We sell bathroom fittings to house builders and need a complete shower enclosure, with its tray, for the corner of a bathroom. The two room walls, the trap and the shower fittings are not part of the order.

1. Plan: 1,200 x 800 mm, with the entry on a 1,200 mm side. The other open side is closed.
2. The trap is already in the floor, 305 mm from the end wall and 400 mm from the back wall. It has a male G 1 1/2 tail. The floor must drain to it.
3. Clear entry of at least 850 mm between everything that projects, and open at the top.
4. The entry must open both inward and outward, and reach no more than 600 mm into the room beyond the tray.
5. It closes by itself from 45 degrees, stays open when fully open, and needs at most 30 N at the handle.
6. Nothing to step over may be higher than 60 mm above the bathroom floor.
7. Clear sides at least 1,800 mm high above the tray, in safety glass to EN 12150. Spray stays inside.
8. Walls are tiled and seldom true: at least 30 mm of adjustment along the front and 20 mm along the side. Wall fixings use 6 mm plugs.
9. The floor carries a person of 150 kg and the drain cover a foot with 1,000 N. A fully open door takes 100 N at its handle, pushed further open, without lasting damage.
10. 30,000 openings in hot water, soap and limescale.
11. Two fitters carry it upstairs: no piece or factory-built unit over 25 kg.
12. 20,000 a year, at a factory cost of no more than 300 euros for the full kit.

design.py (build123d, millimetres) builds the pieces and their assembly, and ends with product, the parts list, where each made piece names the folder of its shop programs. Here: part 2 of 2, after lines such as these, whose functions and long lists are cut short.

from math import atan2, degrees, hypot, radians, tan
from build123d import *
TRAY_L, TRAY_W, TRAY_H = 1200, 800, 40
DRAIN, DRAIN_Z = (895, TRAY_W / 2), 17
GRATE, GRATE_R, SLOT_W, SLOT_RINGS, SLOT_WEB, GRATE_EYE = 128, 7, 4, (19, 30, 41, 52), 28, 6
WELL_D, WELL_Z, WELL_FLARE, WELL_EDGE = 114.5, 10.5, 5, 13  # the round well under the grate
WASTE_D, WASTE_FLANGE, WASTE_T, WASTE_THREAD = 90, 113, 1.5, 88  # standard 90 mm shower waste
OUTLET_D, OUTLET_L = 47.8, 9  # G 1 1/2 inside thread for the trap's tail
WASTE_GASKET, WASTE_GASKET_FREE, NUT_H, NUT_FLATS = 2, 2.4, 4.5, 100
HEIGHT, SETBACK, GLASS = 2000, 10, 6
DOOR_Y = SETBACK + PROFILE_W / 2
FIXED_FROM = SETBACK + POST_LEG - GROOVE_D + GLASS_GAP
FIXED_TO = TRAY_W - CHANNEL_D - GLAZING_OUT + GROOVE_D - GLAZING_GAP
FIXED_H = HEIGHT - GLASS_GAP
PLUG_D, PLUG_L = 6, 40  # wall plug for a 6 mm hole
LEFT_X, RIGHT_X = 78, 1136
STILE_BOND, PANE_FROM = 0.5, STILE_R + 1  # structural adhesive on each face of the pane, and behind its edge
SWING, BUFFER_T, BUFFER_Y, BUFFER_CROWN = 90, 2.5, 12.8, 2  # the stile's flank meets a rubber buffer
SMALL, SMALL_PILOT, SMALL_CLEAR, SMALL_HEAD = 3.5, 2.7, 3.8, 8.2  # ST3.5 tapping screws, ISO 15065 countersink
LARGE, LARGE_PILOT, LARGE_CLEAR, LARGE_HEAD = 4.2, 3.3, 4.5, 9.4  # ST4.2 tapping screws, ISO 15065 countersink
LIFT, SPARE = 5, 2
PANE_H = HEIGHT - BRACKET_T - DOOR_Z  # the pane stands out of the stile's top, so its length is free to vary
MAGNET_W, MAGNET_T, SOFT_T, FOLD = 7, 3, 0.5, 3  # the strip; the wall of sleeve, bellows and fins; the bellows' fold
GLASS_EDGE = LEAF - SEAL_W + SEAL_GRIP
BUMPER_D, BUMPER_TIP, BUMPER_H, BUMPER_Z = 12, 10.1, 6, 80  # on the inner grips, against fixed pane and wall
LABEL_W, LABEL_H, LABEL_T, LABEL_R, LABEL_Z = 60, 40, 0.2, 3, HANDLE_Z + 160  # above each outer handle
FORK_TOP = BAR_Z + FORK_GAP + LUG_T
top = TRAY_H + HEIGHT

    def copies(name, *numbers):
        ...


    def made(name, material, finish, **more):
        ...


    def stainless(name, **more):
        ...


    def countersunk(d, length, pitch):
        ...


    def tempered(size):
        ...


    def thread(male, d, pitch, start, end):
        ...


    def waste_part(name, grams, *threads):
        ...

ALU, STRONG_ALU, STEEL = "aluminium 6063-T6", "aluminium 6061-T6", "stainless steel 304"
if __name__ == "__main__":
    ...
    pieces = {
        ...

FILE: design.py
        **made("Follower", "acetal (POM)", "light grey plastic"),
        **made("Top bush", "acetal (POM)", "light grey plastic"),
        **made("End support", "ABS", "chrome"),
        **made("Centre block", "ABS", "light grey plastic"),
        **made("Channel cap", "ABS", "chrome"),
        **made("Post cap", STEEL, "polished stainless steel"),
        **made("Wiper", "rubber EPDM", "black rubber"),
        **made("Buffer", "rubber EPDM", "black rubber"),  # 50 Shore A
        **made("Gasket", "TPE", "#d5dae2 plastic"),
        **made("Magnetic seal", "PVC", "#c3cad8 plastic", flexible=True),  # translucent; rigid clip, bellows and sleeve co-extruded in soft PVC
        **made("Sweep", "PVC", "clear", flexible=True),  # rigid clip, fins co-extruded in soft PVC
        **made("Clamp pad", "rubber EPDM", "black rubber"),
        **made("Handle washer", "TPE", "clear"),
        **made("Grip", STEEL, "polished stainless steel"),
        **made("Outer leg", STEEL, "polished stainless steel"),
        **made("Inner leg", STEEL, "polished stainless steel"),
        "Fixed pane": tempered(f"{FIXED_TO - FIXED_FROM} x {FIXED_H}"),
        "Door pane": tempered(f"{GLASS_EDGE - PANE_FROM:.0f} x {PANE_H:.0f}"),
        "Magnet strip": {"bought": f"flexible ferrite magnet strip {MAGNET_W} x {MAGNET_T}", "finish": "dark grey plastic", "grams": 150},
        "Waste": waste_part("shower waste 90 mm, vertical outlet G 1 1/2", 50,
                            thread(False, OUTLET_D, 25.4 / 11, 0, OUTLET_L), thread(True, WASTE_THREAD, 1.5, WELL_Z - 2, 0)),
        "Waste nut": waste_part("back nut of a 90 mm shower waste", 15, thread(False, WASTE_THREAD, 1.5, 0, -NUT_H)),
        "Waste gasket": {"bought": "flat gasket of a 90 mm shower waste", "material": "rubber EPDM", "finish": "black rubber"},
        "Wall plug": {"bought": f"nylon wall plug {PLUG_D} x {PLUG_L}", "material": "PA6", "finish": "light grey plastic"},
        "Wall screw": stainless("TAPPING 4.2x38"),
        "Lock screw": stainless("TAPPING 3.5x9.5"),
        "Stile screw": countersunk(SMALL, 19, 1.3),
        "Cap screw": countersunk(SMALL, 19, 1.3),
        "Bracket screw": countersunk(LARGE, 25, 1.4),
        "Handle screw": stainless("ISO10642 M5x50"),  # this and the next three are set in thread locker
        "Brace screw": stainless("ISO10642 M4x16"),
        "Tie screw": stainless("ISO10642 M4x8"),
        "Grub screw": stainless("ISO4026 M4x6"),
        "Bumper": {"bought": f"FOOT {BUMPER_D}x{BUMPER_H}", "material": "rubber", "finish": "clear"},
        "Label": {"bought": f"self-adhesive vinyl label {LABEL_W} x {LABEL_H}, printed: do not lean on the door", "material": "PVC", "finish": "white plastic"},
    }

    UP, DOWN, OUT, IN, LEFT, RIGHT = [0, 0, 1], [0, 0, -1], [0, -1, 0], [0, 1, 0], [-1, 0, 0], [1, 0, 0]

    def put(names, way=None, travel=40):
        step = {"put": [names] if isinstance(names, str) else names}
        return {**step, "from": way, "travel": travel} if way else step

    def bracket_screws(n, end):
        """The two screws at the bottom (0) or top (1) of door n's jamb."""
        return copies("Bracket screw", 4 * n - 3 + 2 * end, 4 * n - 2 + 2 * end)

    def leaf(n):
        pair = (2 * n - 1, 2 * n)
        return [f"{name}-{n}" for name in ("Door pane", "Stile", "Follower", "Top bush", "Magnetic seal", "Magnet strip", "Sweep", "Label")] + [
            copy for name in ("Grip", "Outer leg", "Inner leg", "Handle screw", "Handle washer", "Bumper", "Stile screw") for copy in copies(name, *pair)
        ] + copies("Handle washer", 2 * n + 3, 2 * n + 4)

    def door_joins(n):
        pair = (2 * n - 1, 2 * n)
        return [[f"Door pane-{n}", f"Stile-{n}", "glue"], [f"Magnetic seal-{n}", f"Door pane-{n}", "clamp"],
                [f"Sweep-{n}", f"Door pane-{n}", "clamp"], [f"Magnet strip-{n}", f"Magnetic seal-{n}", "glue"],
                [f"Label-{n}", f"Door pane-{n}", "glue"], [f"Top bush-{n}", f"Stile-{n}", "press"], *[[strip, f"Jamb-{n}", "snap"] for strip in [f"Wiper-{n}", *copies("Buffer", *pair)]],
                *[[f"Bumper-{k}", f"Grip-{2 * n}", "glue"] for k in pair],
                *[[f"Pivot pin-{k}", f"{end} bracket-{n}", "press"] for k, end in zip(pair, ("Bottom", "Top"))],
                *[[f"Grip-{g}", f"{leg}-{k}", "weld"] for g, leg in zip(pair, ("Outer leg", "Inner leg")) for k in pair]]

    def door_steps(n):
        """A door unit as it leaves the factory: the leaf, caught between the brackets of its jamb."""
        low, high = 2 * n - 1, 2 * n
        free, hinge = (RIGHT, LEFT) if n == 1 else (LEFT, RIGHT)
        return [
            {"group": f"seal {n}", "steps": [put(f"Magnetic seal-{n}"), put(f"Magnet strip-{n}", UP, HEIGHT)]},
            {"group": f"leaf {n}", "steps": [
                put(f"Door pane-{n}"), put(f"Stile-{n}", hinge), put(f"Follower-{n}", DOWN), put(copies("Stile screw", low, high), DOWN),
                put(f"Top bush-{n}", UP), put(f"Sweep-{n}", DOWN), put(f"@seal {n}", free), put(f"Label-{n}", OUT)]},
            {"group": f"foot {n}", "steps": [put(f"Bottom bracket-{n}"), put(f"Pivot pin-{low}", DOWN), put(f"Cam-{n}", UP)]},
            {"group": f"head {n}", "steps": [put(f"Top bracket-{n}"), put(f"Pivot pin-{high}", UP)]},
            {"group": f"door {n}", "steps": [
                put(f"Jamb-{n}"), put([f"Wiper-{n}", *copies("Buffer", low, high)], free), put(f"@foot {n}", DOWN), put(bracket_screws(n, 0), DOWN),
                {"put": [f"@leaf {n}"], "path": [[0, 0, 30], [50 * free[0], 0, 0]]}, put(f"@head {n}", UP), put(bracket_screws(n, 1), UP)]},
            {"group": f"outer handle {n}", "steps": [put(f"Grip-{low}"), put(f"Outer leg-{low}", DOWN), put(f"Outer leg-{high}", UP)]},
            {"group": f"inner handle {n}", "steps": [put(f"Grip-{high}"), put(f"Inner leg-{low}", DOWN), put(f"Inner leg-{high}", UP)]}]

    def handle_steps(n):
        pair = (2 * n - 1, 2 * n)
        return [put(copies("Handle washer", *pair), OUT), put(copies("Handle washer", 2 * n + 3, 2 * n + 4), IN),
                put(f"@outer handle {n}", OUT), put(f"@inner handle {n}", IN), put(copies("Handle screw", *pair), IN, 60), put(copies("Bumper", *pair), IN)]

    def pivot(name, x):
        return {"name": name, "type": "turn-slide", "on": "frame", "moves": f"{name} door", "at": [x, DOOR_Y, TRAY_H], "axis": UP,
                "range": {"slide": [0, LIFT + SPARE], "turn": [-SWING, SWING]}}

    product = {
        "name": "Corner shower enclosure with saloon doors",
        "yearly": 20000,
        "pieces": pieces,
        "bodies": {"frame": ["Tray-1"], "left door": leaf(1), "right door": leaf(2)},
        # glue is sanitary silicone, but structural MS polymer for the door panes, resin for the core, contact adhesive for pads
        # and bumpers, and a drop at each end of a magnet strip. Labels stick by themselves. The silicone is not drawn, neither in these joins nor
        # as beads along the walls, round the tray and outside the frame
        "joins": [
            ["Tray core-1", "Tray-1", "glue"], ["Waste-1", "Tray-1", "glue"], ["Grate-1", "Tray-1", "rests"],
            *[[copy, "Tray-1", "glue"] for copy in ["Fixed pane-1", "Corner post-1", "Threshold-1", *copies("End support", 1, 2)]],
            ["Fixed pane-1", "Corner post-1", "glue"], ["Fixed pane-1", "Glazing profile-1", "glue"],
            ["Gasket-1", "Corner post-1", "snap"], ["Gasket-2", "Glazing profile-1", "snap"],
            ["Clamp pad-1", "Glass clamp-1", "glue"], ["Clamp pad-2", "Pressure plate-1", "glue"], ["Centre block-1", "Threshold-1", "glue"],
            *[[f"Channel cap-{n}", f"Wall channel-{n}", "glue"] for n in (1, 2)],
            *door_joins(1), *door_joins(2)],
        "joints": [pivot("left", LEFT_X), pivot("right", RIGHT_X)],
        "followers": [{"joint": f"{name}.slide", "between": [f"Follower-{n}", f"Cam-{n}"], "toward": -1} for n, name in ((1, "left"), (2, "right"))],
        "stops": [{"joint": f"{name}.turn", "at": end, "between": [f"Stile-{n}", f"Buffer-{k}"]}
                  for n, name in ((1, "left"), (2, "right")) for k, end in ((2 * n - 1, SWING), (2 * n, -SWING))],
        "bends": [[f"Sweep-{n}", sill] for n in (1, 2) for sill in ("Threshold-1", f"End support-{n}")],

        "order": [
            *door_steps(1), *door_steps(2),
            {"group": "tray", "steps": [put("Tray core-1"), put("Tray-1", UP, 50), put("Waste-1", UP), put("Waste gasket-1", DOWN), put("Waste nut-1", DOWN)]},
            put("@tray"),
            put(copies("Wall plug", 1, 2, 3, 4), LEFT), put(copies("Wall plug", *range(5, 11)), OUT),
            put("Wall channel-1", LEFT), put("Wall channel-2", OUT),
            put(copies("Wall screw", 1, 2, 3, 4), LEFT, 90), put(copies("Wall screw", 5, 6, 7, 8), OUT, 90),
            put("Glazing profile-1", OUT), put(copies("Lock screw", 5, 6), RIGHT), put("Fixed pane-1", OUT),
            {"put": ["Gasket-2"], "path": [[0, -15, 0], [30, 0, 0]]}, put("@door 2", LEFT),
            {"group": "corner", "steps": [put("Corner post-1"), put("@door 1", RIGHT, 50)]},
            put("@corner", OUT, 100), {"put": ["Gasket-1"], "path": [[0, 15, 0], [30, 0, 0]]},
            {"group": "clamp", "steps": [put("Glass clamp-1"), put("Post cap-1", DOWN), put(copies("Tie screw", 1, 2), DOWN), put("Clamp pad-1", DOWN)]},
            put("@clamp", UP), put(copies("Cap screw", 1, 2), UP),
            {"group": "presser", "steps": [put("Pressure plate-1"), put("Clamp pad-2", LEFT)]}, put("@presser", DOWN),
            put(copies("Grub screw", 1, 2), RIGHT), put("Wall shoe-1", OUT), put(copies("Wall screw", 9, 10), OUT, 60),
            put("Brace bar-1", RIGHT, 60), put(copies("Brace screw", 1, 2), UP),
            put(copies("Lock screw", 1, 2, 3, 4), IN),  # the leaves are aligned once the brace bears the left one
            {"group": "threshold", "steps": [put("Threshold-1"), put("End support-1", LEFT), put("End support-2", RIGHT), put("Centre block-1", UP)]},
            put("@threshold", OUT),
            *handle_steps(1), *handle_steps(2), put(copies("Channel cap", 1, 2), UP), put("Grate-1", UP)],

        "show": [{"move": {"right.turn": 85}, "seconds": 1.2}, {"move": {"left.turn": -85}, "seconds": 1.2},
                 {"move": {"left.turn": 0, "right.turn": 0}, "seconds": 1.2}, {"move": {"left.turn": 60, "right.turn": -60}, "seconds": 1.2},
                 {"move": {"left.turn": 0, "right.turn": 0}, "seconds": 1.2}],
        "carries": [{"on": ["Tray-1"], "newtons": 1500}],
        "stands": False,  # bedded on the floor, and screwed to the two walls of a corner
        "mounted": ["Tray-1", "Tray core-1", *copies("Wall channel", 1, 2), "Wall shoe-1", *copies("Wall plug", *range(1, 11))],
        "spec": {"size": [None, None, top + FORK_TOP], "mates": [["Waste-1", "G1 1/2"]],
                 "loads": [{"on": "Grate-1", "newtons": 1000, "way": DOWN}, {"joint": "left.turn", "newtons": 100}],
                 "flows": [{"of": "water", "bar": 0, "in": [*DRAIN, DRAIN_Z + 1], "out": [*DRAIN, 1], "bore": SLOT_W - 1}]},
    }
